# Horizontal metal band saw for small workshops

**Who needs it, and why**
- Small fabrication and maintenance shops cut bar, tube and section from 6 m lengths, often beside a wall.
- One person works the saw and does other jobs during the cut.

**What it must do**
- Cut 160 mm round, and 160 mm high x 180 mm wide, square on.
- Cut any angle from square to 45 degrees, and find both ends without measuring.
- Offer several blade speeds, from 30 m/min or less to 60 m/min or more.
- Feed thin tube and solid bar unattended, and stop when the cut is through.
- Flood the cut with coolant and use it again.
- Need no more than 150 N of hand force anywhere.

**Limits**
- Net mass up to 240 kg; rolls through a 900 mm door.
- No higher than 1.9 m in any position.
- Must not tip when tilted 8 degrees, however the head stands.
- Guarding to EN ISO 16093, electrics to EN 60204-1.

**What it must fit**
- Welded blades 2362 x 19 x 0.9 mm.
- Our stock motor: IEC 80 foot mounting, 750 W, 1400 rpm, shaft 19 x 40 mm.
- 400 V three-phase, 16 A socket.

**Business**
- 1,200 a year.
- Factory cost up to 950 euros.
- We are machine builders with an iron foundry. Our milling vises open 150 mm, and our gear hobber cannot plunge into a blank.

# The design

## What the cut asks for

The motor gives 750 W at 1400 rpm, or 5.1 N m. I expect 40 to 60 N m at the driven band wheel in a cut, and about 150 N m before a jammed blade slips; both are estimates to test. On a 295 mm wheel, 60 N m is 60 / 0.148 = 405 N along the blade. I plan 5 kN of pull on the tension slide. That is 2.5 kN in each run, or 2500 / (17.5 x 0.9) = 159 MPa behind the teeth.

## Six metres of bar cannot swing

A mitre needs either a turning vise or a turning head. With a turning vise, the far end of a 6 m bar sweeps 6 x sin 45 = 4.2 m, which a saw beside a wall does not have. So the vise stands still and the head turns.

An iron base on the stand carries an 80 mm post inside a 236 mm ring seat. The swivel arm turns on both. A disc screwed to the top of the post holds the arm down and carries the vise, so the force from blade to stock closes through castings and hinge, not through the sheet stand. A flip-over finger between two lugs on the arm stops it at 0 and 45 degrees. Both lugs are milled in one holding, so one setting of the stop block squares both.

## Leaning the wheels back

The blade length and the 295 mm wheels fix the centres: (2362 - pi x 295.9) / 2 = 716 mm. The returning blade must clear the stock. Wheels in an upright plane would clear it easily, but would twist the blade 90 degrees before each guide. Wheels lying flat need no twist, but the return run would block the bar.

I lean their plane 40 degrees from the horizontal. The return run then lies 295.9 x sin 40 = 190 mm above the cut; at 30 degrees it would be 148 mm, too low for 160 mm stock. The bow's beam below it leaves 179 mm over the bed. In each guide, four 608 bearings turn the blade upright and a fifth backs it. The left guide slides up to the work.

## A bow that stays straight

The bow holds wheels, guides, gearbox and motor in line. A welded frame would need jigs, straightening and much the same milling. We have a foundry, so the bow is a sand-cast grey iron shell with walls of about 7 mm, ribs and a solid beam over the throat. The shell also serves the mass limit. Its hinge shaft is 20 mm, in bushes at the ends of a 250 mm wide arm.

The height limit sets the hinge. The raised bow reaches 1.03 m past it, so the hinge may stand no higher than 0.87 m. I put it at 680 mm, 4 mm above the bed.

## Letting weight feed the cut

A powered feed would need its own pump and valves. Weight alone costs nothing, but would slam thin tube. I let the weight feed and oil hold it back.

The level bow weighs an estimated 230 N m about its hinge, and a balance spring takes 120 of them. The rest gives 110 / 0.438 = 250 N midway between the guides. The cylinder stands 93 mm from the hinge, so it carries 110 / 0.093 = 1.2 kN, or about 10 bar on its 38 mm bore. A needle valve sets the speed and a ball valve parks the bow. At the end of the cut the teeth stand 5.5 mm below the bed, and a limit switch drops the contactor.

## Never swung and upright together

A swung head hangs over the stand's narrow side. Raised fully as well, I estimate that it would tip the saw at 6 degrees, which fails the brief. From 45 degrees of lift, a finger on the hinge shaft therefore pushes a bolt down the arm toward the post. The post has a hole for it only at square. A swung bow stops at about 48 degrees, and an upright bow cannot be swung.

## From 1400 rpm to the blade

An inverter would give any speed, but it adds cost and the motor would lose cooling when slow. Four belt steps do the job, from 50/132 to 95/93, before a 20:1 worm. The slowest gives 1400 x 50/132 / 20 = 26.5 rpm, or 25 m/min; the others give 35, 49 and 66.

The worm is case-hardened 16MnCr5 and its wheel aluminium bronze. A straight-cut wheel would touch the worm only at a point, so this one is throated. Our hobber cannot plunge, so the teeth are milled on five axes.

## Closing fast, clamping hard

A Tr20x4 screw brings the jaw up, and it opens to 263 mm. Winding it tight at every cut would be slow, so a quarter turn of a lever on an 8 mm lead thread pushes screw and jaw the last 2 mm. At 120 N and about 165 mm of lever, that is 16 kN without friction; I count on 4 kN.

## Coolant and current

A 19 litre tank stands in the cabinet. Coolant returns through drip tray, chip tray and strainer. Control runs on 24 V with one side earthed. Stop button, interlocks and limit switch lie in the other, where an earth fault blows the fuse and stops the saw. The wheel door and belt lid have interlocks.

## How 1,200 a year are made

- **Castings** are sand cast with draft and 3 mm of stock on most machined faces. Jaws, guide arms and pivot arm are ductile iron. The vise bed's upper part is 147.5 mm wide, to enter the milling vise with 2.5 mm to spare. A sand casting of this width can vary by 1 mm or more, and at 149.5 mm only 0.5 would be left for that. The price is a shelf that supports the stock 2 mm less close to the blade.
- **Sheet** is laser cut and bent, apart from the pressed strainer; the stand is welded.
- **Shafts and pins** are turned from bar.
- **The belt cover** is moulded in ABS, with cross holes drilled afterwards so that the mould opens straight.
- **Bought:** motor, pump, blade, belt, bearings, seals, valves, switches, starter, knobs and fasteners.

## Order of assembly

The stand is welded and coated, then takes wheels and switch box. Swivel base, arm, disc and vise follow. The gearbox is built on the bench, with the worm screwed into its wheel, and goes on the bow with wheels, guides and blade. The bow is hinged, then spring and filled cylinder are attached. Belt drive and wiring come next, tank and rear panel last.

## Check against the brief

**Capacity** is met: 178 mm round, and 178 high x 210 wide, against 160 and 160 x 180. At level, 178 mm leaves only 1 mm under the bow's cast beam, no more than a casting varies, so its tolerance must be worked out before 178 is promised; the 160 mm asked for leaves 19. At 45 degrees it falls to roughly 85 x 140 mm, the price of a fixed vise.

**Angles** are met, with stops at 0 and 45 degrees and a clamp for those between. **Speeds** are met at 25 to 66 m/min against 30 and 60, though 25 is still quick for hard steels.

**Unattended feed and stop** are provided; the feed on thin tube is to be tested. **Coolant** is used again by the closed circuit; that it floods the cut is not shown, and the flow through the 4 mm nozzle must be worked out from the pump's curve.

**Hand force** is missed in turning the saw: its four wheels cannot steer, and to skid one pair at a friction of only 0.3 takes 0.3 x 185 x 9.81 / 2 = 272 N. One end needs swivel castors. The controls are to be tested. I expect 120 N at the cam lever, about 130 N at the bow's end part way up, and most at the rim of the blade's tension knob: 4.5 N m / 0.0315 m = 143 N.

**Mass** is specified at 185 kg net, within 240. The first saw must be weighed, since the castings may bring it near 210.

**Door** is met: about 620 mm over rigid parts, about 780 with the cable loop, of 900. **Height** is met at about 1.71 m of 1.9.

**Tipping** is to be tested; I estimate 10 degrees at worst. **Both standards** are missed so far and await assessment: the earth lead across the wheel door must be replaced, an emergency stop must join the plain stop button, and the interlocks are not yet shown to be enough. Only a spring opens their switches, so positively opened ones must take their place. The motor has no brake, so the blade coasts. Its run-down must be timed on the first saw, at 66 m/min: if a hand can reach blade or belt through an opened door or lid before they stand, that cover's interlock must also lock it until then, which adds cost.

**Blade, motor and supply** fit: the slide keeps 3 mm for a long blade, the motor's feet sit at 125 x 100 mm, and the saw draws 2.3 A. **Cost** is not worked out and must be, against 950 euros, before release; weight feed, belt steps and our own castings serve it.

Two weak spots remain. The slide's seat tilts about half a degree under tension, so the blade must be tracked at full pull. The earth lead across the wheel door bends tightly and needs a look at each blade change. A longer lead of finer strands must replace it before release, with its loop held clear of the blade. Its length and the place of its clip have still to be worked out through the door's whole swing. The model still has the short earth lead, four wheels that cannot steer, no emergency stop, and interlocks that only a spring opens and that do not lock.

design.py (build123d, millimetres) builds the pieces and their assembly, and ends with product, the parts list, where each made piece names the folder of its shop programs. Its other words: bodies: what moves as one, the first standing still; joins: how the copies of a body hold; joints: a tree, each at 0 in the pose drawn; stops: copies that meet at the end of a range; loops: pins that close a linkage; couples: gears, screws, belts and cables; followers: pushed along until they touch; rolls: how it runs on the floor; springs: their two ends; order: each copy with the way it comes from, and how far; show: about six seconds of the product at work; along: threaded on before the wire is fixed; yearly: how many are made in a year; spec: the ratings, loads, sizes and flows of such a product; drives: what moves each axis; tools: tool points with their payload; harnesses: wires and cables with their ends, holds and runs, cut to length. Part 1 of 7:

FILE: design.py
"""Swivel-bow horizontal metal band saw: 178 mm round, 178 x 210 mm flat, mitres to 45 degrees."""
from functools import cache
from math import acos, asin, atan2, ceil, cos, degrees, dist, hypot, pi, radians, sin, sqrt, tan

from build123d import *


# Castings: draft in degrees, stock on machined faces, and depth of spot faces
DRAFT, STOCK, SPOT = 1, 3, 1.6
# Hardened shafts: the round relief between a ground seat and its shoulder
RELIEF_R, RELIEF_DEPTH = 0.5, 0.2
# The chamfer on cut edges that a hand meets
EDGE_BREAK = 0.3

# Stand. It tips at 18 degrees with the bow upright, and at 10 with the head at 45 and the bow against the lock-out bolt.
FLOOR_WHEEL_D, FLOOR_WHEEL_W, AXLE_D, AXLE_L, AXLE_X, COTTER_Y = 125, 24, 12, 610, 430, 298.5
DECK_L, DECK_W, DECK_Z, DECK_SKIRT, SHEET = 904, 540, 86, 43, 3
CABINET_L, CABINET_W, CABINET_T, CABINET_OPENING, PANEL_T = 680, 534, 2, 580, 1.5
TRAY_X0, TRAY_X1, TRAY_Z, TRAY_RIM_Z, TRAY_FLARE, TRAY_LIP = -512, 390, 440, 500, 60, 65
TRAY_FLOOR, LIFTING_HOLE = TRAY_Z + SHEET, (205, 474)
MEMBER_COPE = 18, 13, 5  # length, depth left and radius where the cross members pass over the rear panel's fold
DRAIN, DRAIN_PIPE, PUMP = (213, -15), (41, 45, 175), (-60, 110)
STRAINER_D, STRAINER_H, STRAINER_T, STRAINER_HOLE = 88, 9, 1, 3
STRAINER_RINGS = (13, 8), (20, 12), (27, 16), (34, 20)  # radius and number of holes
TANK_X, TANK_Y, TANK_H, TANK_WALL, TANK_RIBS = (-150, 270), (-80, 220), 170, 3, (30, 150)
TANK_MOUTHS, PUMP_Z = [(PUMP, 92), (DRAIN, 60)], DECK_Z + TANK_H + 1.5
PUMP_SCREWS, PUMP_GLAND, PUMP_OUTLET = [(i * 45, j * 45) for i in (-1, 1) for j in (-1, 1)], (-62, -28, 90), (62, 0, 17)
PANEL_SCREWS, HOSE_HOLE = [(x, z) for x in (-305, 305) for z in (125, 400)], (215, 385)
CABLE_ENTRIES = [(322, z) for z in (350, 270)]  # control cable and cord, beside the rear panel
FEEDER_OUTLET = 240, 410  # in the right wall, under the tray's overhang
REAR_LIFTING_HOLE, CABLE_OUTLET = (275, 40), (364, 24)  # along the tray's rear wall and up it
TIE_BAR, TIE_BAR_FOOT, TIE_BAR_Z = (170, 16, 12), 14, 320  # length, width and height of the bridges that the cables are tied to
TIE_SEATS = {"feeder": 40, "control": 0, "cord": -40}  # above a bar's middle
TIES_Y, TIE_X, PUMP_TIE = (120, -20, -160), 230, (155, -100)  # on the right wall, on the front wall and under the tray
POST_X, POST_W, POST_TOP, POST_SCREW_Y, POST_TURN, HOLDER_T = 325, 24, 542, 286, -35, 4  # the cable post on the tray's rear wall
PUMP_SWITCH, EARTH, HOSE_END = (-251, 344), (-211, 325), (9.1, 11, 18)
# The switch box lies inside the cabinet's front wall: x along it, y downward, z from its floor.
SWITCH_BOX, SWITCH_BOX_AT, SWITCH_BOX_WALL = (360, 160, 100), (-100, 325), 2.5
SWITCH_GLANDS = {"feeder": (-56, 16), "control": (-56, 44), "pump": (-56, 72), "cord": (56, 16)}  # in its right end
BOX_TIES, FLOOR_TIES, MOUNT_H = [(x, 58) for x in (75, -55)], [(x, -66) for x in (-80, 10)], 4.5  # tie mounts on its upper wall and its floor
RAIL_X, RAIL_STUDS, RAIL_START, RAIL = (-104, 172), [(-97, 0), (165, 0)], -91, (35, 27, 7.5, 1)  # top-hat rail EN 60715 TH35-7.5
STUD_FLANGE = 6.5, 1  # weld stud ISO 13918 PT M5
PLUG_AT, PLUG_D = (-530, 270), 56

# Swivel
SWIVEL, MITRE, INDEX_ANGLE, TICK_STEP = (-90, 33), 45, -8, 5
BASE_X, BASE_Y, BASE_TOP, SEAT_Z, SEAT_D, POST_D = (-250, 60), (-120, 180), 467, 470, 236, 80
BASE_SCREWS = [(x, y) for x in (-207, 32) for y in (-93, 153)]
FLANGE_D, FLANGE_TOP, HUB_D, HUB_TOP, GREASE_Z = 244, 478, 203, 541, 516
DISC_D, DISC_Z, DISC_TOP, DISC_SINK = 198, 541.2, 559, 10.5
DISC_SCREW_R, DISC_SCREW_ANGLE = 25, 30
REST_BUTTONS, SPARE_SCREWS = [(-109, -27), (-69, -27)], [(-20, 1), (-4, 58)]
CLAMP, CLAMP_BAR, CLAMP_HEEL = (-221, 14), (52, 25, 12), (-247, -233)
FINGER_X, FINGER_PIN, FINGER_R, FINGER_TIP = (-141, -121), (-124, 480), 9, -88
STOP_FACE, STOP_BLOCK, STOP_SCREWS = -121, (54, 25, 45), [(-145, 453), (-117, 453)]
ARM_Y0, ARM_Y1, ARM_END, ARM_WALL, LUG_W, BUSH_D, BUSH_L = -35, 215, 353, 9, 35, 24, 32
REST_BOLT, REST_PAD_Z, REST_Z = (88, 22), 578, 618
HANGER_SCREWS = [(-2, 644), (26, 644)]
DRIP_LOW, DRIP_L, DRIP_Y, DRIP_H, DRIP_T, DRIP_SLOPE = (262, 510), 183, (-45, 145), 20, 1.5, 31
LIMIT_Y, LIMIT_Z, HINGE_PLAY = 163, 600, 0.1  # the plunger moves 0.8 for each degree of the bow
LIMIT_SCREWS = [(LIMIT_Y, LIMIT_Z + k * 10) for k in (-1, 1)]
LIMIT_X, LIMIT_SEAT, LIMIT_PLATE_SCREWS, LIMIT_SETTING = ARM_END + 6, 15, [(161, 644), (193, 644)], 2
# Lock-out. From 45 degrees of lift a finger on the hinge shaft pushes a bolt down the arm into the post, which has a hole for it only at mitre 0.
# So a swung bow stops at 48 degrees, well short of its balance, and an upright bow cannot be swung.
LOCK_Y, LOCK_SLOPE, LOCK_R, LOCK_D, LOCK_HOLES = 45, 22, 34, 12, (12.5, 14)  # the holes in arm and post
LOCK_ENDS, LOCK_GUIDES, LOCK_STROKE, LOCK_BAND = (-419, 5.5), (-332, -80), 24, (483, 503)  # along the bolt from the hinge
LOCK_SPRING, LOCK_GROOVE, LOCK_HUB, LOCK_NOSE, LOCK_WAIST, LOCK_W, CROSS_PIN = (13, 15.5, 60), 9, 18, 8, 10, 16, 8
BUFFER, BUFFER_AT = (16, 36, 25), (-18, -46)  # the upper stop, beside the tail of the upright pivot arm

# Vise
BED_X0, JAW_X, BED_Y0, BED_Y1, BED_Z = -497, -63, 30, 152, 676
VISE_Y, SCREW_Z, JAW_FRONT, FIXED_JAW_FRONT, JAW_TOP, OPENING = (BED_Y0 + BED_Y1) / 2, 628, -4, -1, 786, 89
SLOT_X0, SLOT_X1, SLOT_W, BED_DECK, FOOT_TOP = -474, -84, 14, 20, 573
BED_ROOF = BED_Z - 16  # the underside of the deck beside the slot's lips
SHELF_Y = 4.5  # the bed must fit the mill's vise, which opens 150, however the casting varies
PEDESTAL_X, FOOT_X, FOOT_Y, NOSE_Z = (-198, -97), -54, (-12, 168), 622
FOOT_SCREWS = [(-169, 3), (-95, 3), (-78, 60), (-78, 120)]
JAW_SCREWS, JAW_T, SOLE_T = [(VISE_Y - 40, 660), (VISE_Y, 638), (VISE_Y + 40, 660)], 17, 15
NUT_X, NUT_THREAD, JAW_LEVER_X, JAW_SCREW_X = (-300, -206), 36, -271, -247
LEAD_D, LEAD_PITCH, LEAD_L, JOURNAL_D = 20, 4, 420, 15  # Tr20x4, left-handed
CAM_D, CAM_LEAD, CAM_STARTS, CAM_SWING = 36, 8, 2, 90  # Tr36x8 (P4), right-handed
CAM_X, CAM_DISC, CAM_DISC_T, CAM_L, THRUST_WASHER = -545, 76, 24, 58, (15.1, 28, 6)
CAM_NUT_D, CAM_NUT_T, CAM_PILOT, CAM_PILOT_L, CAM_SCREW_R, CAM_STOP_ANGLE = 74, 20, 46, 10, 28, 315
CRANK_X, CRANK_R, CRANK_T, CRANK_LEAN, LEVER_LEAN, LEVER_ENDS = -585, 53, 22, 14, 26, (20, 160)
STOP_ROD, STOP_ROD_L, STOP_Y, STOP_T, STOP_LEAN = (-162, 642), 215, -102, 12, 32
LOCK_STRAP, STRAP_KNEE, STRAP_HOLE, STRAP_END, STRAP_SWING = (-401, 616), 13, 46, 57, (-93, 180)
TRANSPORT_SCREW = (-712, -20)  # in the bow's skirt, where the strap's hole comes to lie

# Bow. BOW: origin on the hinge axis in the cutting plane, x along the blade.
# FACE: the same, leaning back so that z is the axis of the band wheels.
HINGE, LIFT, LIFT_MAX, LEAN = (325, -15, 680), 29, 85, 40
HINGE_D, EAR_Y, PIVOT_ARM_Y = 20, (-42, -22), (232, 252)
EAR_SPOT, HINGE_PROUD, HINGE_END, HINGE_WASHER = EAR_Y[0] + 3, 1, 13.5, (17, 30, 4)  # the shaft's shoulders stand proud of the ear's spot face and of the pivot arm
HINGE_SHOULDERS = EAR_SPOT - HINGE_PROUD, PIVOT_ARM_Y[1] + HINGE_PROUD
BLADE_L, BLADE_W, BLADE_T, TOOTH_PITCH = 2362, 19, 0.9, 25.4 / 8
WHEEL_D, DRIVE_U = 295, -120
WHEEL_V = (WHEEL_D + BLADE_T) / 2
IDLER_U = DRIVE_U - (BLADE_L - 2 * pi * WHEEL_V) / 2
FACE_W, RIM_W, BOW_WALL, SKIRT_Y, SKIRT_Z, BOW_END, BOW_TOP = 45, -14, 7, -31, -36, 40, 307
THROAT_U, THROAT_V, THROAT_Z, SKIRT_GAP = (-663, -287), 228, 175, (-698, -224)
THROAT_NOTCH = (-674, 69)  # lets the sliding guide swing down past 210 flat
GUARD_T, DOOR_HINGES, DOOR_PIN, DOOR_KNOBS = 1.5, (-775, -135), (-32, -44), [(-705, 272), (-262, 272)]
GUARD_SCREWS, PIVOT_SCREWS = [(30, 82), (24, 236), (-14, 288)], [(258, 14), (286, 14)]
HINGE_WALL, DOOR_END = ((-95, -44), (BOW_END, 78)), -44  # the outer face of the wall between drive wheel and hinge
REST_POST, REST_SEAT, REST_THREAD = (-238, 32), 18, 12
HUMP_U, SLIDE_U, SLIDE_TRAVEL, TAKE_UP, ROD_W, TILT_PIN = -896, (-893, -788), 14, 3, 36, (-859, 35)  # the take-up is left for a long blade
STRIP_SCREWS = [(u, WHEEL_V + v) for u in (-862, -797) for v in (-26, 26)]
TRACK_U, TRACK_LOCK_U = -814, -849  # 5 kN of blade pull put 3.9 kN on the tracking screw and 6.3 kN on the tilt pin
TENSION_SEAT_U, TENSION_SCREW_L = -984, 120
THRUST_BEARING = 10.1, 24, 5.75  # with it, 4.5 N m on the knob pulls the slide with 5 kN
GUIDE_U, GUIDE_BAR_V, GUIDE_BAR_T, GUIDE_CLAMP_U = (-575, -301), (-3, 42), 12, (-733, -194)
GUIDE_V, ROLLER_Y, BACK_ROLLER, SEAT_SCREW = sum(GUIDE_BAR_V) / 2, 11.475, (14, 20.55), (0, 46)
TAP_Y, TAP_Z, BRACKET_T, NAME_PLATE_T = 10, 108, 2, 0.8
ECCENTRIC, BRUSH_D, BRUSH_Z, BRUSH_BEND, DISC_SPRING = 0.5, 50, -34.2, 110, (10.2, 23, 1.25)
INTERLOCK, INTERLOCK_HOLE, BOX_HOLES = (THROAT_U[1] + BOW_WALL, 242), (-265, 28), [(-440, 58), (-460, 58)]
INTERLOCK_SCREWS, ARM_EARTH = [(INTERLOCK[1] + k * 10, 0) for k in (-1, 1)], (100, 644)
CLIP_SCREWS, LEADS_SCREW, MOTOR_CLIP_SCREWS, CLIP_T = [(-500, 26), (-265, -4), (-50, -4)], (-365, 26), [(84, 196), (94, 276)], 1.6
# P-clips: the loop's bore, which is that of the bundle, and its distance from the screw
CLIP_SIZES = {"Cable clip": (23, 27), "Loom clip": (19, 21), "Post clip": (16, 18), "Motor clip": (8, 13), "Lead clip": (7, 13), "Limit clip": (7, 12)}
# The bracket on the pivot arm turns the loom outward, clear of hinge nut, spring bolt and spring
LOOM_X, LOOM_KNEE, LOOM_FLARE, LOOM_SEAT, LOOM_SCREWS_Z = 32, 112, 35, 30, (126, 144)
PAN_CLIPS, PAN_CLIP_H = [(-71, 82), (-50, 55)], 3.5  # they keep the interlock's lead on the pan's floor, under the belt
LIMIT_OUTLET, END_BOND = (14, 11, 29), (98, 22)  # the tip of the limit switch's cable boot; the arm's bond on the bow's end
BOX_U, BOX_V, BOX_SEAM, BOX_TOP = (-541, -400), (231, 315), 96, 128
BUTTONS, GLAND_V, GLAND_W, BOX_SCREWS = [(-517, 297), (-483, 297)], (257, 289), 68, [(-528, 273), (-413, 273)]
BOW_EARTH, EARTH_SPACER, LINK_SCREWS, FUSE = (-413, 244), (6.4, 12, 4), [(u, 243) for u in (-512, -463)], (6.3, 32, 37)
SKIRT_BOND, DOOR_BOND = (DOOR_HINGES[1] + 13, DOOR_PIN[1] + 15), (-210, -25)
LUG_TIP, SHORT_LUG_TIP, LUG_WIRE = 19, 14, 2.7  # from a ring terminal's eye to its barrel's end, and the wire's height in it
LOCK_WASHER = 5.3, 10, 0.6  # DIN 6798 A, pressed flat

# Drive: 1400 rpm through four pulley steps and a 20:1 worm gives 25, 35, 49 and 66 m/min at the blade.
# A cut takes 40 to 60 N m; a jammed blade slips at about 150. At 2 m/s of sliding the worm wheel is aluminium bronze.
# It dips in 70 cm3 of ISO VG 680, filled to the level plug with the bow upright and drained with it level.
# No oil climbs the worm's neck, so its ball bearings are sealed and greased for life, and its seal is packed with grease.
# A wave washer under the worm's inner bearing takes up the stack's 0.4 of scatter, so that the cap clamps only its gasket.
MODULE, WORM_D, GEAR_TEETH, GEAR_SHIFT, BACKLASH, WORM_W = 3, 28, 20, 0.5, 0.25, 71
WORM_U = DRIVE_U - (WORM_D + MODULE * (GEAR_TEETH + 2 * GEAR_SHIFT)) / 2
GEARBOX_U, GEARBOX_V, GEARBOX_TOP, NECK_END, FIN_PITCH, SPIGOT_D, CAP_D = (-210, -78), (99, 203), 98, 284, 14, 62, 51
LID_SCREWS = [(u, v) for u in (-201, -88) for v in (108, 194)]
GEARBOX_SCREWS = [(-197, 128), (-197, 174), (-91, 110), (-91, 191)]
OUTPUT_BEARINGS, WORM_BEARINGS, IDLER_BEARINGS = (20, 36, 90), (104.5, NECK_END - 21), (-10, 4)  # the idler's pair straddles the blade
THRUST_V, WORM_THRUST, THRUST_RACE = 179, (17, 35, 12), 3.5  # a 51203 (27 kN static) takes the worm's thrust, 5 kN in a jam
WAVE_WASHER, WAVE_GAP = (27, 34, 0.4), 1.5  # 3 high when free, it presses with about 80 N
GASKET, LID_DOWELS, LID_FLOAT = 0.5, [(-199, 151), (-112, 194)], 0.5  # the bearing in the lid floats
OIL_DRAIN, OIL_LEVEL, OIL_FILLER = (-116, 57), (-123, 80), (179, 85)  # in the front, back and left wall
OUTPUT_SPACER, IDLER_SPACER, WORM_SPACER = (25.1, 30, 4), (20.1, 25, 2), (25, 34.8, WORM_BEARINGS[1] - THRUST_V - WORM_THRUST[2])
MOTOR_U, MOTOR_V, MOTOR_W, MOTOR_RPM = 26, 305, 137, 1400
MOTOR_FEET = [(i * 62.5, v) for i in (-1, 1) for v in (-50, -150)]  # IEC 80 feet
MOTOR_BOX_V, MOTOR_BOX_SEAM, MOTOR_GLAND = -86, 92, (-144, 82)  # the terminal box, and the tip of its gland
MOTOR_FLOOR, MOTOR_BOARD, MOTOR_STUDS, MOTOR_EARTH = 66, 74, [(x, -72) for x in (-8, 7, 22)], (-26, -60)  # inside it
PLATE_T, PLATE_V, ADJUSTER_D, ADJUSTER_V, ADJUSTER_W = 6, (98, 289), 6, (116, 262), 69
BELT_SLACK, BELT_TAKE_UP, STUD_HOLE = 14, 6, 8.5  # the slide's travel each way, and its holes for the studs
PLATE_SCREWS = [(-55, 130), (-55, 235), (15, 130), (15, 250)]
SLIDE_SCREWS = [(u, v) for u in (-36, 69) for v in (112, 278)]
MOTOR_STEPS, WORM_STEPS, STEP_PITCH, PULLEY_V, BELT_STEP = (50, 65, 80, 95), (132, 120, 107, 93), 15, 320, 1
PULLEY_HUB, GROOVE_DEPTH = (36, -12), 9
GROOVE_ANGLES, GROOVE_LIMIT, BELT_ANGLE = (34, 38), 80, 38  # SPZ, ISO 4183: up to that datum diameter, and over it
COVER_V, COVER_SEAM, COVER_BACK, COVER_T, COVER_LIP = 309, 327, 397, 2.5, 3
COVER_CORNERS = [(-256, 117, 48), (-256, -6, 48), (-110, -6, 120), (94, 68, 55), (94, 248, 82)]
COVER_SCREWS, COVER_POST, COVER_PIN = [(-228, 24), (-95, 26)], (-58, 110), (COVER_SEAM, -13)
COVER_STAY_W, COVER_STAY_TOP, COVER_STAY_HOLE = 34, 124, 7  # bent up from the motor base, under the cover's post
PAN_KNUCKLES, LID_KNUCKLES, KNUCKLE_T = (-205, -199, -154, -148), (-195.7, -176.5, -157.3), 3
PAN_OUTLET, SWITCH_ARM = (84, -6.5), -13  # along the pan's slanting wall, and from its seam

# Downfeed and counterbalance. The level bow weighs 230 N m about its hinge; the spring (23 N/mm, 1570 N, 590 MPa in its hooks) takes 120 of them.
# That leaves 250 N at the middle of the blade, or 11 bar, for the cylinder to meter; the eye bolt sets it from 200 to 300 N.
# Past 69 degrees the bow stays up; let go there, it lands on the buffer with 6 J, which gives 6 degrees.
# The cylinder passes dead centre at 80 degrees; its relief valve holds it to 2.8 kN, or 390 MPa in the pivot screws, however hard the bow is pulled down.
# The cylinder is filled to the brim with ISO VG 32, its rod drawn out; 42 cm3 of closed-cell foam take up the 11 cm3 that the rod displaces.
CYLINDER_FOOT, CYLINDER_PIN, CYLINDER_Y = (173, 514), (-69, 90), -92
BARREL_D, BARREL_BORE, BARREL_TOP, PISTON_ROD_D, PISTON_Z = 45, 38, 239, 14, 95
FOAM_SLEEVE = 16, 34, 60
BARREL_Z, PISTON_L, GLAND_L, GLAND_THREAD, GLAND_PITCH, EYE_SHANK = 16, 20, 26, 40, 1, 22
PORT_Z, VALVE_X, VALVE_BALL, BYPASS_R = (32, 205), 39, 9, 12
PORT_HOLE, PORT_BOSS_D, PORT_FACE, PORT_THREAD = 13, 16, BARREL_D / 2 + 5, 7
FILL_PLUG, GLAND_PINS, HONE_RELIEF = (-14, 0), [(-14.5, 0), (14.5, 0)], (38.4, 44)  # the hone runs out in the wider lower end
RELIEF_AT, *CHECKS_AT = [polar(11.5, angle) for angle in (0, 120, 240)]  # the piston's valves
EYE_SPACER, HINGE_SPACER = (12.1, 18, 15.9), (HINGE_D + 0.4, 36, 2)
SPRING_D, SPRING_WIRE, ANCHOR_Y, ANCHOR_BACK, ANCHOR_FLATS, ANCHOR_THREAD, ANCHOR_HOLE = 64, 8, 205, 50, 14, 41, 12.5
SPRING_Y, SPRING_HOOK, SPRING_TAIL, SPRING_SLOPE, SPRING_BOLT, HOOK_EYE = 272, (111, 533), (0, -80), 16, 16, (13, 5)
SPRING_LOOP, SPRING_CONE, HOOK_D, HOOK_L = 28, (31, 43), 12, 80  # the hooks' mean diameter, and where the end coils taper to it

X, Y, Z, NX, NY, NZ = (1, 0, 0), (0, 1, 0), (0, 0, 1), (-1, 0, 0), (0, -1, 0), (0, 0, -1)
CUT, KEEP, G_EIGHTH = Mode.SUBTRACT, Mode.INTERSECT, 9.73
PITCH = {4: 0.7, 5: 0.8, 6: 1, 8: 1.25, G_EIGHTH: 0.907, 10: 1.5, 12: 1.75, 16: 2, 20: 2.5}
DRILL_POINT = tan(radians(20)) / 2  # of the diameter
HERE = Location()
BOW = Pos(HINGE) * Rot(0, LIFT, 0)
FACE = BOW * Rot(LEAN, 0, 0)
UPRIGHT = Rot(-LEAN, 0, 0)  # BOW as seen from FACE


def point(frame, *p):
    return list((frame * Pos(*p)).position)


def way(frame, v):
    return list(Vector(point(frame, *v)) - frame.position)


def polar(r, angle, centre=(0, 0)):
    return centre[0] + r * cos(radians(angle)), centre[1] + r * sin(radians(angle))


def seat(frame, p, up=Z):
    """A place at p whose z points along up."""
    return frame * Plane(origin=p, x_dir=Y if up[0] else X, z_dir=up).location


ROD_EYE = point(BOW, CYLINDER_PIN[0], CYLINDER_Y - HINGE[1], CYLINDER_PIN[1])
CYLINDER_L = dist(CYLINDER_FOOT, ROD_EYE[::2])
CYLINDER = Pos(CYLINDER_FOOT[0], CYLINDER_Y, CYLINDER_FOOT[1]) * Rot(0, degrees(atan2(ROD_EYE[0] - CYLINDER_FOOT[0], ROD_EYE[2] - CYLINDER_FOOT[1])), 0)
GUIDES = [BOW * Pos(GUIDE_U[0], 0, 0), BOW * Pos(GUIDE_U[1], 0, 0) * Rot(0, 0, 180)]
MOTOR = FACE * Pos(MOTOR_U, MOTOR_V, MOTOR_W)
CRANK = Pos(CRANK_X, VISE_Y, SCREW_Z) * Rot(-CRANK_LEAN, 0, 0)
CAM = Pos(CAM_X, VISE_Y, SCREW_Z) * Rot(-LEVER_LEAN, 0, 0)
STOCK_STOP = Pos(STOP_ROD[0], STOP_Y, STOP_ROD[1]) * Rot(0, -STOP_LEAN, 0)
DRIP = Pos(DRIP_LOW[0], 0, DRIP_LOW[1]) * Rot(0, -DRIP_SLOPE, 0)
HOOK = Pos(SPRING_HOOK[0], SPRING_Y, SPRING_HOOK[1]) * Rot(0, 90 - SPRING_SLOPE, 0)
UP_STOP = tuple(point(Pos(HINGE) * Rot(0, LIFT_MAX, 0), BUFFER_AT[0], 0, BUFFER_AT[1])[::2])
LOCK = Pos(HINGE[0], LOCK_Y, HINGE[2]) * Rot(0, -LOCK_SLOPE, 0) * Pos(0, 0, -LOCK_R)  # x runs up the lock-out bolt
TRAY_REAR = Pos(0, CABINET_W / 2, TRAY_Z + 2 * SHEET) * Rot(TRAY_FLARE, 0, 0) * Pos(0, 0, -2 * SHEET)
ANCHOR = tuple(point(HOOK, 0, 0, -ANCHOR_BACK)[::2])
DISC_SCREWS = [polar(DISC_SCREW_R, DISC_SCREW_ANGLE + 90 * k, SWIVEL) for k in range(4)]
CAM_SCREWS = [polar(CAM_SCREW_R, side + turn) for side in (0, 180) for turn in (-16, 16)]
COLLAR = CAM_X - CRANK_X + CAM_L + 0.1 + THRUST_WASHER[2]  # from the lead screw's crank end
SPRING_PIN = Vector(point(BOW, SPRING_TAIL[0], SPRING_Y - HINGE[1], SPRING_TAIL[1]))
SPRING_EYE = Vector(point(HOOK, 0, 0, HOOK_EYE[0]))
SPRING_WAY = (SPRING_PIN - SPRING_EYE).normalized()
SPRING_ENDS = [SPRING_EYE - SPRING_WAY * (HOOK_EYE[1] + SPRING_WIRE / 2), SPRING_PIN + SPRING_WAY * (SPRING_BOLT + SPRING_WIRE) / 2]


# ---------------------------------------------------------------- features
# Pairs of coordinates are (y, z) across X, (x, z) across Y and (x, y) across Z.

def several(items):
    return items if isinstance(items, list) else [items]


def across(axis, at):
    return {X: Plane.YZ.offset(at), Y: Plane.XZ.offset(-at), Z: Plane.XY.offset(at)}[axis].location


def rounded(a, b, c):
    """Start, middle and end of the arc at corner b of the path a, b, c; a sharp corner gives one point."""
    turn = shifted(a, b, c, 0)[1]
    if not any(b[2:]) or abs(turn) < 1e-6:
        return [b[:2]]
    radius = b[2] if turn > 0 else -b[2]
    centre, heading = shifted(a, b, c, radius)[0], atan2(b[1] - a[1], b[0] - a[0])
    return [polar(radius, degrees(heading + turn * k / 2) - 90, centre) for k in range(3)]


def outline(corners):
    """A sketch through corners (a, b) or (a, b, radius)."""
    bends = [rounded(*three) for three in zip(corners[-1:] + corners, corners, corners[1:] + corners)]
    with BuildSketch() as sketch:
        with BuildLine():
            arcs = [ThreePointArc(*bend, mode=Mode.PRIVATE) for bend in bends if len(bend) > 1]
            lines = [Line(a[-1], b[0], mode=Mode.PRIVATE) for a, b in zip(bends, bends[1:] + bends) if dist(a[-1], b[0]) > 1e-6]
        make_face([edge for curve in lines + arcs for edge in curve.edges()])
    return sketch.sketch


def oblong(a0, a1, b0, b1, radius=0):
    return [(a0, b0, radius), (a1, b0, radius), (a1, b1, radius), (a0, b1, radius)]


def both_sides(middle, half):
    """A symmetric outline from its corners (offset, b, radius) on one side."""
    return [(middle + side * a, b, radius) for side in (1, -1) for a, b, radius in half[::side]]


def hexagon(flats, centre=(0, 0)):
    return [polar(flats / 2 / cos(pi / 6), 60 * k, centre) for k in range(6)]


def shifted(a, b, c, by):
    """Corner b of the path a, b, c, moved so that both legs lie further left."""
    first, second = atan2(b[1] - a[1], b[0] - a[0]), atan2(c[1] - b[1], c[0] - b[0])
    first, second = (second if a == b else first), (first if b == c else second)
    turn = (second - first + pi) % (2 * pi) - pi
    return polar(by / cos(turn / 2), degrees(first + turn / 2) + 90, b), turn


def inset(corners, by, least=1):
    """An anticlockwise outline, made smaller all round."""
    moved = []
    for a, b, c in zip(corners[-1:] + corners, corners, corners[1:] + corners):
        corner, turn = shifted(a, b, c, by)
        moved.append((*corner, max(b[2] - (by if turn > 0 else -by), least) if any(b[2:]) else 0))
    return moved


def folded(path, t):
    """The section of sheet t thick about its middle line, bent at an inside radius of t."""
    sides = [], []
    for a, b, c in zip(path[:1] + path, path, path[1:] + path[-1:]):
        for side, sign in zip(sides, (1, -1)):
            corner, turn = shifted(a, b, c, sign * t / 2)
            side.append((*corner, 0 if abs(turn) < 1e-6 else t if turn * sign > 0 else 2 * t))
    return sides[1] + sides[0][::-1]


def prism(axis, corners, lo, hi, mode=Mode.ADD, at=HERE):
    extrude(at * across(axis, lo) * outline(corners), hi - lo, dir=way(at, axis), mode=mode)


def block(x0, x1, y0, y1, z0, z1, mode=Mode.ADD, at=HERE):
    with Locations(at * Pos(x0, y0, z0)):
        Box(x1 - x0, y1 - y0, z1 - z0, align=Align.MIN, mode=mode)


def boss(axis, centres, d, lo, hi, mode=Mode.ADD, at=HERE):
    with Locations(*[at * across(axis, (lo + hi) / 2) * Pos(*c) for c in several(centres)]):
        Cylinder(d / 2, hi - lo, mode=mode)


def hole(axis, centres, d, lo, hi, at=HERE):
    boss(axis, centres, d, lo, hi, CUT, at)


def slot(axis, a0, a1, b, d, lo, hi):
    with BuildSketch() as sketch:
        SlotCenterToCenter(a1 - a0, d)
    extrude(across(axis, lo) * Pos((a0 + a1) / 2, b) * sketch.sketch, hi - lo, dir=axis, mode=CUT)


def turned(profile, mode=Mode.ADD, at=HERE):
    """Revolves (r, z) corners about z."""
    revolve(at * Plane.XZ.location * outline(profile), Axis(at.position, way(at, Z)), mode=mode)


def stepped(start, *steps, lead=0.5):
    """The profile of a shaft from start through steps (diameter, up to z), both ends chamfered."""
    corners, z = [], start
    for d, end in steps:
        corners += [(d / 2, z), (d / 2, end)]
        z = end
    (r0, _), (r1, _) = corners[0], corners[-1]
    return [(0, start), (r0 - lead, start), (r0, start + lead), *corners[1:-1], (r1, z - lead), (r1 - lead, z), (0, z)]


def tube(path, radius, d, wall):
    with BuildPart() as part:
        with BuildLine() as line:
            FilletPolyline(*path, radius=radius)
        with BuildSketch(Plane(origin=path[0], z_dir=Vector(path[1]) - Vector(path[0]))):
            Circle(d / 2)
            Circle(d / 2 - wall, mode=CUT)
        sweep(path=line.wire())
    return part.part


def rim(part, axis, end):
    """The edges round the last (-1) or first (0) face along an axis."""
    return part.faces().filter_by(axis).sort_by(axis)[end].outer_wire().edges()


def drafted(axis, corners, wide, narrow, radius=0, mode=Mode.ADD, at=HERE, draft=DRAFT):
    """A cast prism that tapers from its anticlockwise outline at wide; its narrow end is rounded."""
    with BuildPart() as lump:
        end = inset(corners, abs(narrow - wide) * tan(radians(draft)))
        loft([across(axis, wide) * outline(corners), across(axis, narrow) * outline(end)], ruled=True)
        if radius:
            fillet(rim(lump, Axis((0, 0, 0), axis), -1 if narrow > wide else 0), radius)
    add([place * lump.part for place in several(at)], mode=mode)


def cast_boss(places, d, high, mode=Mode.ADD, root=3):
    """Round bosses with 2 degrees of draft, blended into the face that they stand on."""
    foot = d / 2 + high * tan(radians(2))
    for place in several(places):
        turned([(0, -1), (foot + root, -1), (foot + root, 0), (foot, 0, root), (d / 2, high), (0, high)], mode, place)


def blend(part, radius, where=lambda edge: True):
    """Rounds the root of the feature just added."""
    fillet(part.edges(Select.NEW).filter_by(where), radius)


def creases(part, side=1):
    """A part's sharp inside (1) or outside (-1) edges."""
    normals, found = {}, ShapeList()
    for face in part.faces():
        for edge in face.edges():
            normal = face.normal_at(edge @ 0.5)
            if side * normals.setdefault(edge, normal).cross(normal).dot(edge % 0.5) > 0.5:
                found.append(edge)
    return found


def deburred(blank, corners=False):
    """A sheet piece that is too large to tumble: its cut edges are broken on both faces, and with corners also across the sheet."""
    with BuildPart() as part:
        add(blank)
        chamfer([edge for edge in creases(part, -1) if edge.length > 10 or corners and edge.geom_type == GeomType.LINE], EDGE_BREAK)
    return part.part


def break_rims(part, *levels):
    """Breaks the sharp edges round a casting's machined faces, each given by an axis and its level."""
    faces = [face for axis, level in levels for face in part.faces().filter_by(axis).filter_by_position(axis, level - 0.01, level + 0.01)]
    rims = {edge for face in faces for edge in face.outer_wire().edges()}
    chamfer([edge for edge in creases(part, -1) if edge in rims], EDGE_BREAK)


def envelope(piece):
    """A block round a casting, from which the cutters take their share."""
    box = piece.bounding_box(optimal=False)
    with Locations(box.center()):
        Box(*(side + 20 for side in box.size))


def entry(along, centre, face, at=HERE):
    """The place on a face across an axis, with z pointing along."""
    a, b = centre
    return seat(at, (face, a, b) if along[0] else (a, face, b) if along[1] else (a, b, face), along)


def tap_drill(d, pitch=None):
    return round(d - (pitch or PITCH[d]) + 0.01, 1)


def drilled(along, centres, d, face, depth, at=HERE, thread=None):
    """Blind holes that end in the drill's point; thread is a diameter and a depth."""
    mouth = [(thread[0] / 2, 0), (thread[0] / 2, thread[1]), (d / 2, thread[1])] if thread else [(d / 2, 0)]
    with BuildPart() as tool:
        turned([(0, 0), *mouth, (d / 2, depth), (0, depth + DRILL_POINT * d)])
    add([entry(along, centre, face, at) * tool.part for centre in several(centres)], mode=CUT)


def tapped(along, centres, d, face, depth, at=HERE):
    """Blind threads; the core hole goes three pitches deeper."""
    drilled(along, centres, tap_drill(d), face, depth + 3 * PITCH[d], at, (d, depth))


def flange(a, b, t, angle, length, wider=(0, 0), flare=0, at=HERE, relief=(0, 0)):
    """Bends sheet up from its edge a to b at an inside radius of t. Past the bend the flange is wider at each end, and flares further."""
    edge, run = at * Pos(*a) * Rot(0, 0, degrees(atan2(b[1] - a[1], b[0] - a[0]))) * Pos(0, 0, 2 * t), dist(a, b)
    revolve(edge * Plane.XZ.location * outline(oblong(relief[0], run - relief[1], -2 * t, -t)), Axis(edge.position, way(edge, NX)), angle)
    start, end = -wider[0], run + wider[1]
    prism(Z, [(start, 0), (start - flare, -length), (end + flare, -length), (end, 0)], -2 * t, -t, at=edge * Rot(-angle, 0, 0))


def trapezoid_root(d, pitch, inside=False):
    """Diameter and width of a trapezoidal thread's root."""
    return (d + 0.5, 0.35 * pitch) if inside else (d - pitch - 0.5, 0.35 * pitch + 0.1)


def trapezoid(d, lead, start, end, starts=1, left=False, inside=False, at=HERE):
    """Cuts a trapezoidal thread along z; the middle of a groove crosses +x at z = start."""
    pitch = lead / starts
    root, width = trapezoid_root(d, pitch, inside)
    rise = (pitch / 2 + 0.5) * (-1 if inside else 1)
    groove = [(root / 2 + h, side * (width / 2 + abs(h) * tan(radians(15)))) for h, side in ((0, -1), (rise, -1), (rise, 1), (0, 1))]
    turn = Solid.sweep((Plane.XZ.location * outline(groove)).face(), Wire([Edge.make_helix(lead, lead, d / 2, lefthand=left)]), is_frenet=True)
    add([at * Pos(0, 0, start + k * lead) * Rot(0, 0, 360 * s / starts) * turn for k in range(ceil((end - start) / lead)) for s in range(starts)], mode=CUT)


def threaded_end(d, tip, shoulder, pitch=None):
    """The (r, z) corners of a thread from its chamfered tip to the relief at its shoulder."""
    pitch, on = pitch or PITCH[d], 1 if shoulder > tip else -1
    root, slope = d / 2 - 0.8 * pitch, 0.8 * pitch * on
    relief = shoulder - 1.6 * pitch * on
    return [(0, tip), (root, tip), (d / 2, tip + slope), (d / 2, relief), (root, relief), (root, shoulder)]


# ---------------------------------------------------------------- standard parts
O = (0, 0)
FLATS = {4: 7, 5: 8, 6: 10, 8: 13, 10: 16, 12: 18, 16: 24, 20: 30}


@cache
def make_ring(bore, outside, width):
    with BuildPart() as part:
        turned(oblong(bore / 2, outside / 2, 0, width))
    return part.part


@cache
def make_standard(name):
    """A screw, nut or washer by its standard and size."""
    standard, size = name.split()
    d, _, length = size[1:].partition("x")
    d, length = int(d), float(length or 0)
    if standard == "ISO7089":
        return make_ring(*{6: (6.4, 12, 1.6), 8: (8.4, 16, 1.6), 10: (10.5, 20, 2), 12: (13, 24, 2.5)}[d])
    if standard == "ISO7040":
        return make_lock_nut(d)
    with BuildPart() as part:
        if standard in ("ISO4017", "ISO4032", "ISO4035"):
            high = {"ISO4017": {6: 4, 8: 5.3, 10: 6.4, 12: 7.5, 16: 10}, "ISO4032": {4: 3.2, 5: 4.7, 6: 5.2, 8: 6.8, 10: 8.4, 12: 10.8}, "ISO4035": {8: 4, 10: 5, 16: 8, 20: 10}}[standard][d]
            r, edge = FLATS[d] / 2, FLATS[d] / 16
            prism(Z, hexagon(FLATS[d]), 0, high)
            turned([(0, 0), (r - 0.05, 0), (1.16 * r, edge), (1.16 * r, high - edge), (r - 0.05, high), (0, high)], KEEP)
        elif standard == "ISO4762":
            r, key = {4: (3.5, 3), 5: (4.25, 4), 6: (5, 5), 8: (6.5, 6), 10: (8, 8)}[d]
            turned([(0, 0), (r, 0), (r, 0.9 * d), (r - 0.09 * d, d), (0, d)])
            prism(Z, hexagon(key), 0.45 * d, d, CUT)
        elif standard == "ISO7045":
            r, high = {4: (4, 3.1), 5: (4.75, 3.7), 6: (6, 4.6)}[d]
            turned([(0, 0), (r, 0), (r, high, 0.55 * high), (0, high)])
            for turn in (0, 90):
                block(-0.45 * d, 0.45 * d, -0.5, 0.5, 0.45 * high, high, CUT, Rot(0, 0, turn))
        elif standard == "ISO10642":
            turned([(0, 0), (1.12 * d, 0), (d / 2, -0.62 * d), (0, -0.62 * d)])
        if standard in ("ISO4032", "ISO4035"):
            hole(Z, O, d, 0, high)
        else:
            turned([(0, 0), (0, -length), (d / 2 - 0.6, -length), (d / 2, 0.6 - length), (d / 2, 0)])
        if standard in ("ISO10642", "ISO4026"):
            prism(Z, hexagon(d / 2), -0.45 * d, 0, CUT)
    return part.part


def make_lock_nut(d):
    with BuildPart() as part:
        add(make_standard(f"ISO4032 M{d}"))
        turned([(d / 2, 0.84 * d), (0.75 * d, 0.84 * d), (0.75 * d, 1.14 * d, 0.11 * d), (d / 2, 1.14 * d)])
    return part.part


def make_panel_nut(d, flats, high):
    with BuildPart() as part:
        prism(Z, hexagon(flats), 0, high)
        hole(Z, O, d, 0, high)
    return part.part


def make_flange_nut():
    """DIN 6923 M8."""
    with BuildPart() as part:
        add(make_panel_nut(8, FLATS[8], 8))
        turned([(4, 0), (8.9, 0), (8.9, 1.2), (4, 3)])
    return part.part


def make_press_stud():
    with BuildPart() as part:
        turned(stepped(-2, (12, 0), (STUD_HOLE + 0.08, 5), (8, 25)))
    return part.part


def make_clinch_nut():
    with BuildPart() as part:
        turned([(2.5, -0.9), (3.2, -0.9), (3.2, 0), (4.35, 0), (4.35, 2), (2.5, 2)])
    return part.part


def make_grommet(hole_d, bore, t):
    with BuildPart() as part:
        r, lip = hole_d / 2, hole_d / 2 + 3
        turned([(bore / 2, -2), (lip, -2, 1), (lip, 0), (r, 0), (r, t), (lip, t), (lip, t + 2, 1), (bore / 2, t + 2)])
    return part.part


def make_hose_clamp():
    """A worm-drive clamp on the 11 mm hose, which runs along z."""
    with BuildPart() as part:
        turned(oblong(5.5, 6.2, -4.5, 4.5))
        prism(X, oblong(5.8, 13.5, -5, 5, 2), -6, 6)
        prism(X, hexagon(7, (9.8, 0)), 6, 12)
    return part.part


def make_cable_clip(name):
    """A rubber-lined P-clip; its loop runs along x."""
    d, reach = CLIP_SIZES[name]
    with BuildPart() as part:
        centre = reach, d / 2 + CLIP_T
        prism(Z, [(-6, -6, 5), (6, -6, 5), (6, reach), (-6, reach)], 0, CLIP_T)
        boss(X, centre, d + 2 * CLIP_T - 0.2, -6, 6)
        hole(X, centre, d, -6, 6)
        hole(Z, O, 5.3, 0, CLIP_T)
    return part.part


def make_tie_mount():
    """A self-adhesive base; the wires run along x, and the tie passes under its saddle."""
    with BuildPart() as part:
        prism(Z, oblong(-9.5, 9.5, -9.5, 9.5, 2), 0, 1.5)
        prism(Y, oblong(-4, 4, 1, MOUNT_H, 1), -3, 3)
        block(-2, 2, -3, 3, 1.5, MOUNT_H - 1.2, CUT)
    return part.part


def make_pan_clip():
    """A self-adhesive clip for one lead, which runs along x."""
    with BuildPart() as part:
        prism(Z, oblong(-7, 7, -7, 7, 2), 0, 1.2)
        boss(X, (0, PAN_CLIP_H), 6.4, -3, 3)
        hole(X, (0, PAN_CLIP_H), 4, -3, 3)
    return part.part


def make_mains_plug():
    """IEC 60309, 16 A, three poles and earth; the cord enters at z = 0 and is gripped there."""
    with BuildPart() as part:
        r = PLUG_D / 2
        turned([(0, 0), (13, 0, 3), (16, 24), (20, 26, 2), (25, 78), (r, 78, 1), (r, 90, 1), (24.6, 90), (24.6, 127, 1), (0, 127)])
        hole(Z, O, 42.8, 90, 127)
        hole(Z, O, 8.2, 0, 30)
        boss(Z, [polar(10.75, angle) for angle in (0, 180, 270)], 5, 90, 125)
        boss(Z, polar(10.75, 90), 7, 90, 126)
        block(-2.5, 2.5, 24, 27.5, 90, 120)
    return part.part


def make_cable_lug(eye=6.4, tip=LUG_TIP):
    neck = tip // 2
    with BuildPart() as part:
        prism(Z, [(-6, -6, 5.5), (6, -6, 5.5), (6, 4, 4), (2.5, neck), (2.5, tip), (-2.5, tip), (-2.5, neck), (-6, 4, 4)], 0, 0.8)
        boss(Y, (0, LUG_WIRE), 5, neck + 2, tip)
        hole(Y, (0, LUG_WIRE), 3.4, neck + 2, tip)
        hole(Z, O, eye, 0, 0.8)
    return part.part


def make_grease_nipple():
    """DIN 71412 A, M8x1."""
    with BuildPart() as part:
        turned([(0, -5.5), (4, -5.5), (4, 3), (2.4, 5), (2.4, 6), (3.4, 7.4, 1), (2, 9.5), (0, 9.5)])
        prism(Z, hexagon(9), 0, 3)
        hole(Z, O, 2, -5.5, 8.5)
    return part.part


BEARINGS = {"608": (8, 22, 7), "6003": (17, 35, 10), "6004": (20, 42, 12), "6005": (25, 47, 12)}


def make_inner_ring(number):
    bore, outside, width = BEARINGS[number]
    with BuildPart() as part:
        add(make_ring(bore, bore + 0.32 * (outside - bore), width))
        chamfer(part.edges().filter_by(GeomType.CIRCLE).group_by(SortBy.RADIUS)[0], RELIEF_R - RELIEF_DEPTH)
    return part.part


def make_outer_ring(number):
    bore, outside, width = BEARINGS[number]
    return make_ring(bore + 0.32 * (outside - bore) + 0.6, outside, width)


def make_shaft_washer():
    """The thrust bearing's turning race, with its balls in their cage."""
    bore, outside, width = WORM_THRUST
    with BuildPart() as part:
        add(make_ring(bore, outside - 0.5, THRUST_RACE))
        chamfer(part.edges().filter_by(GeomType.CIRCLE).group_by(SortBy.RADIUS)[0], RELIEF_R)
        turned(oblong(bore / 2 + 1.5, outside / 2 - 1.5, THRUST_RACE, width - THRUST_RACE))
    return part.part


def make_housing_washer():
    return make_ring(WORM_THRUST[0] + 2, WORM_THRUST[1], THRUST_RACE)


def make_pin(d, length):
    with BuildPart() as part:
        turned(stepped(0, (d, length), lead=0.4))
    return part.part


KEY_RADIUS, SHAFT_CLIPS, SHAFT_CLIP_T = 0.5, {20: 19, 25: 23.9}, 1.2  # DIN 471: the groove's diameter by shaft, and the thickness

E_CLIPS = {6: (12, 0.7), 9: (18.5, 1.1)}  # DIN 6799: outside diameter and thickness by the groove's diameter


def make_key(width, length):
    """DIN 6885 A, lying along z, its height along x."""
    with BuildPart() as part:
        with BuildSketch(Plane.YZ):
            SlotOverall(length, width, rotation=90)
        extrude(amount=min(width, 7))
        fillet(rim(part, Axis.X, 0) + rim(part, Axis.X, -1), KEY_RADIUS)
    return part.part


def make_circlip(groove):
    """DIN 6799."""
    outside, t = E_CLIPS[groove]
    with BuildPart() as part:
        turned(oblong(groove / 2, outside / 2, 0, t))
        block(0, outside / 2, -0.43 * groove, 0.43 * groove, 0, t, CUT)
    return part.part


def make_shaft_clip(d):
    """DIN 471, as it sits in its groove."""
    groove, t = SHAFT_CLIPS[d], SHAFT_CLIP_T
    with BuildPart() as part:
        boss(Z, (0.7, 0), groove + 4.6, 0, t)
        prism(Z, oblong(-groove / 2 - 4.4, 0, -5.5, 5.5, 2), 0, t)
        hole(Z, O, groove, 0, t)
        block(-groove, 0, -1, 1, 0, t, CUT)
        hole(Z, [(-groove / 2 - 2, side * 3.2) for side in (-1, 1)], 2, 0, t)
    return part.part


def make_shaft_seal(bore, outside, width):
    """Its lip faces z = 0."""
    r, rim = bore / 2, outside / 2 + 0.1
    with BuildPart() as part:
        turned([(rim, 0), (rim, width), (r + 0.5, width), (r + 0.8, 3.5), (r - 0.2, 1.5), (r + 0.8, 0.5), (r + 2, 0.5), (r + 2, width - 2), (rim - 1.6, width - 2), (rim - 1.6, 0)])
    return part.part


def make_disc_spring():
    """DIN 2093, pressed nearly flat."""
    bore, outside, t = DISC_SPRING
    with BuildPart() as part:
        turned([(bore / 2, 0.25), (outside / 2, 0), (outside / 2, t), (bore / 2, t + 0.25)])
    return part.part


def make_wave_washer():
    """Three waves, 0.3 higher than its gap."""
    bore, outside, t = WAVE_WASHER
    rise = (WAVE_GAP + 0.3 - t) / 2
    with BuildLine() as rims:
        for d in (bore, outside):
            Spline(*[(*polar(d / 2, angle), rise * (1 - cos(radians(3 * angle)))) for angle in range(0, 360, 15)], periodic=True)
    with BuildPart() as part:
        extrude(Face.make_surface_from_curves(*rims.edges()), t, dir=Z)
    return part.part


def make_shoulder_screw(length):
    """ISO 7379, 12 mm shoulder, M10."""
    with BuildPart() as part:
        turned(stepped(-length - 16, (10, -length), (11.95, 0), (18, 9)))
        prism(Z, hexagon(6), 4, 9, CUT)
    return part.part


def make_knob(d, neck, high, thread, stud, lobes=7):
    """A lobed knob on its stud; it bears on z = 0."""
    with BuildPart() as part:
        r, hub = d / 2, thread * 1.2
        turned([(0, 0), (hub, 0), (hub, neck), (r, neck, d / 20), (r, high, d / 12), (0.6 * r, high), (0.55 * r, high - 2), (0.35 * r, high - 2), (0.3 * r, high), (0, high)])
        hole(Z, [polar(1.42 * r, 360 * k / lobes) for k in range(lobes)], r, neck - 1, high)
        turned(stepped(-stud, (thread, 1)))
    return part.part


def make_clamp_lever(thread, stud, high, reach):
    """An adjustable clamping lever with a male thread; the handle points along x."""
    with BuildPart() as part:
        r = thread - 1
        turned([(0, -stud), (thread / 2, -stud), (thread / 2, 0), (r - 1, 0), (r - 1, 8), (r + 1, 10), (r, high, 4), (0, high)])
        rise = Pos(0, 0, high - 10) * Rot(0, -24, 0)
        loft([rise * across(X, x) * outline(oblong(-w, w, -h, h, 3.5)) for x, w, h in ((0, 7, 8), (reach, 6, 4))])
        boss(Z, O, 8, high, high + 2)
    return part.part


@cache
def make_gland():
    with BuildPart() as part:
        turned([(0, -8), (8, -8), (8, 0), (7.6, 0), (7.6, 5.5), (10.6, 5.5), (10.6, 19), (7.6, 25), (0, 25)])
        prism(Z, hexagon(19), 0, 3.5)
        hole(Z, O, 8.4, -8, 25)
    return part.part


def make_lead_gland():
    with BuildPart() as part:
        turned([(2, -6), (4, -6), (4, 4), (5.5, 4), (5.5, 10), (4, 13), (2, 13)])
        add(make_panel_nut(4, 11, 3))
    return part.part


# ---------------------------------------------------------------- stand and coolant
def deck_blank():
    """Four skirts, bent down and welded at the corners."""
    x, y, under = DECK_L / 2 - 2 * SHEET, DECK_W / 2 - 2 * SHEET, Pos(0, 0, DECK_Z) * Rot(180, 0, 0)
    top = [(-x, -y), (x, -y), (x, y), (-x, y)]
    with BuildPart() as part:
        prism(Z, top, 0, SHEET, at=under)
        for a, b in zip(top, top[1:] + top):
            flange(a, b, SHEET, 90, DECK_SKIRT - 2 * SHEET, (SHEET - 0.3,) * 2, at=under)
        hole(Y, [(x, FLOOR_WHEEL_D / 2) for x in (-AXLE_X, AXLE_X)], AXLE_D + 0.3, -DECK_W, DECK_W)
        hole(Z, [(x, y) for x in (-415, 415) for y in (-235, 235)], 10, 0, SHEET, under)
    return part.part


def make_deck():
    return deburred(deck_blank())


def make_cabinet():
    with BuildPart() as part:
        x, y, gap = (CABINET_L - CABINET_T) / 2, (CABINET_W - CABINET_T) / 2, CABINET_OPENING / 2
        prism(Z, folded([(-gap, y), (-x, y), (-x, -y), (x, -y), (x, y), (gap, y)], CABINET_T), DECK_Z, TRAY_Z)
        hole(Y, PUMP_SWITCH, 12.2, -y - 5, 0)
        hole(Y, EARTH, 6.6, -y - 5, 0)
        hole(Y, PANEL_SCREWS, 6.4, 0, y + 5)  # for clinch nuts
        hole(Y, CABLE_ENTRIES, 16.3, 0, y + 5)
        hole(X, FEEDER_OUTLET, 16.3, 0, x + 5)
    return part.part


def rear_panel_blank():
    """Vented; its upper and lower edges fold into the cabinet's opening. The outside lies on z = 0."""
    low, high, half, relief = 100, 425, CABINET_OPENING / 2 - 5, 2 * PANEL_T
    with BuildPart() as part:
        prism(Z, oblong(-320, 320, low, high, 6), 0, PANEL_T)
        for side, edge in ((1, low), (-1, high)):
            fold = edge + side * relief
            block(-half, half, *sorted((edge, fold)), 0, PANEL_T, CUT)
            for x in (-half - relief, half):
                prism(Z, oblong(x, x + relief, edge - 2 * relief, edge + 2 * relief, 1.4), 0, PANEL_T, CUT)
            flange((-side * half, fold), (side * half, fold), PANEL_T, 90, 12)
        hole(Z, PANEL_SCREWS, 6, 0, PANEL_T)
        hole(Z, HOSE_HOLE, 20, 0, PANEL_T)
        (x, top), (_, bottom) = CABLE_ENTRIES
        prism(Z, oblong(x - 15, x + 30, bottom - 15, top + 15, 10), 0, PANEL_T, CUT)
        for k in range(6):
            slot(Z, -160, 40, 300 + 16 * k, 6, 0, PANEL_T)
    return part.part


def make_rear_panel():
    return deburred(rear_panel_blank())


def make_cross_member():
    """Spans from the cabinet's front wall to the tray's rear wall, which bridges the cabinet's opening."""
    half, (length, depth, radius) = CABINET_W / 2 - CABINET_T, MEMBER_COPE
    with BuildPart() as part:
        prism(Y, folded([(-30, -32), (-30, -SHEET / 2), (30, -SHEET / 2), (30, -32)], SHEET), -half, half)
        prism(X, oblong(half - length, CABINET_W, -50, -depth, radius), -40, 40, CUT)
        hole(Z, [(0, y) for _, y in BASE_SCREWS[:2]], 12, -SHEET, 0)
    return part.part


def chip_tray_blank():
    """Flared front and back, upright ends, corners welded tight. The control cable takes one of the ends' lifting holes, so that corner lifts by the rear wall."""
    x0, x1, y, floor = TRAY_X0 + 2 * SHEET, TRAY_X1 - 2 * SHEET, CABINET_W / 2, Pos(0, 0, TRAY_Z)
    upright = TRAY_RIM_Z - TRAY_Z - 2 * SHEET
    with BuildPart() as part:
        block(x0, x1, -y, y, TRAY_Z, TRAY_FLOOR)
        for a, b in (((x0, -y), (x1, -y)), ((x1, y), (x0, y))):
            flange(a, b, SHEET, TRAY_FLARE, TRAY_LIP, (2 * SHEET,) * 2, at=floor)
        for a, b in (((x1, -y), (x1, y)), ((x0, y), (x0, -y))):
            flange(a, b, SHEET, 90, upright, (SHEET,) * 2, upright / tan(radians(TRAY_FLARE)), floor)
        hole(X, [(side * LIFTING_HOLE[0], LIFTING_HOLE[1]) for side in (-1, 1)], 22, TRAY_X0, TRAY_X1)
        hole(X, (0, LIFTING_HOLE[1]), 22, 0, TRAY_X1)
        hole(X, [(y, 478) for y in (-105, -35, 85, 155)], 10, TRAY_X0, 0)
        hole(Z, REAR_LIFTING_HOLE, 22, 0, SHEET, TRAY_REAR)
        hole(Z, CABLE_OUTLET, 16.3, 0, SHEET, TRAY_REAR)
        hole(Z, BASE_SCREWS, 11, TRAY_Z, TRAY_FLOOR)  # the swivel base is bedded on sealant over them
        hole(Z, DRAIN, 6.6, TRAY_Z, TRAY_FLOOR)
        hole(Z, [polar(14.5, 60 * k, DRAIN) for k in range(6)], 9, TRAY_Z, TRAY_FLOOR)
    return part.part


def make_chip_tray():
    return deburred(chip_tray_blank(), corners=True)


def make_tie_bar():
    """A bridge along y, welded to the wall at z = 0. Each tie passes through a pair of slots."""
    (length, width, high), t = TIE_BAR, CABINET_T
    half = [(length / 2, t / 2), (length / 2 - TIE_BAR_FOOT, t / 2), (length / 2 - TIE_BAR_FOOT - high + t, high - t / 2)]
    with BuildPart() as part:
        prism(X, folded([(-y, z) for y, z in half] + half[::-1], t), -width / 2, width / 2)
        for y in [seat + side * 5 for seat in TIE_SEATS.values() for side in (-1, 1)]:
            prism(Z, oblong(-3, 3, y - 1.75, y + 1.75, 1), high - t, high, CUT)
    return part.part


def cable_post_blank():
    """Welded to the outside of the tray's flare; its top reaches in over the rim."""
    foot, knee = (tuple(point(TRAY_REAR, 0, up, -HOLDER_T / 2)[1:]) for up in (TRAY_LIP - 30, TRAY_LIP + 5))
    top = POST_TOP - HOLDER_T / 2
    with BuildPart() as part:
        prism(X, folded([foot, knee, (knee[0], top), (POST_SCREW_Y - 9, top)], HOLDER_T), POST_X - POST_W / 2, POST_X + POST_W / 2)
    return part.part


def make_cable_post():
    with BuildPart() as part:
        add(cable_post_blank())
        hole(Z, (POST_X, POST_SCREW_Y), 5, POST_TOP - HOLDER_T, POST_TOP)
    return part.part


def make_drain_pipe():
    return make_ring(*DRAIN_PIPE)


def strainer_holes():
    return [polar(r, 360 * k / n) for r, n in STRAINER_RINGS for k in range(n)]


def make_strainer():
    """A shallow cup, upside down; its rim stays 1 clear of the tray, so that the last coolant drains."""
    r, t, h = STRAINER_D / 2, STRAINER_T, STRAINER_H
    with BuildPart() as part:
        turned([(3.3, h), (r, h, 4 * t), (r, 1), (r - t, 1), (r - t, h - t, 3 * t), (3.3, h - t)])
        hole(Z, strainer_holes(), STRAINER_HOLE, h - t, h)
    return part.part


def make_axle():
    with BuildPart() as part:
        turned(stepped(-AXLE_L / 2, (AXLE_D, AXLE_L / 2), lead=1))
        hole(X, [(0, -COTTER_Y), (0, COTTER_Y)], 3.2, -AXLE_D, AXLE_D)
    return part.part


def make_floor_wheel():
    """Solid and dished alike on both sides, with a crowned tread."""
    r, w, bore = FLOOR_WHEEL_D / 2, FLOOR_WHEEL_W, AXLE_D / 2 + 0.15
    side = [(bore + 0.12, 0), (12, 0, 1), (13, 8, 2), (r - 14, 8, 3), (r - 9, 2, 3), (r - 0.3, 2, 5)]
    with BuildPart() as part:
        turned([(bore, w / 2), *side, (r, w / 2), *[(a, w - b, *radius) for a, b, *radius in side[::-1]]])
    return part.part


def make_cotter():
    with BuildPart() as part:
        boss(X, O, 3, -7.5, 10)
        for spread in (-14, 14):
            block(-21, 0, -0.7, 0.7, -1.2, 1.2, at=Pos(-6.5, 0, 0) * Rot(0, 0, spread))
        with Locations((12.5, 0, 0)):
            Torus(3.4, 1.2)
    return part.part
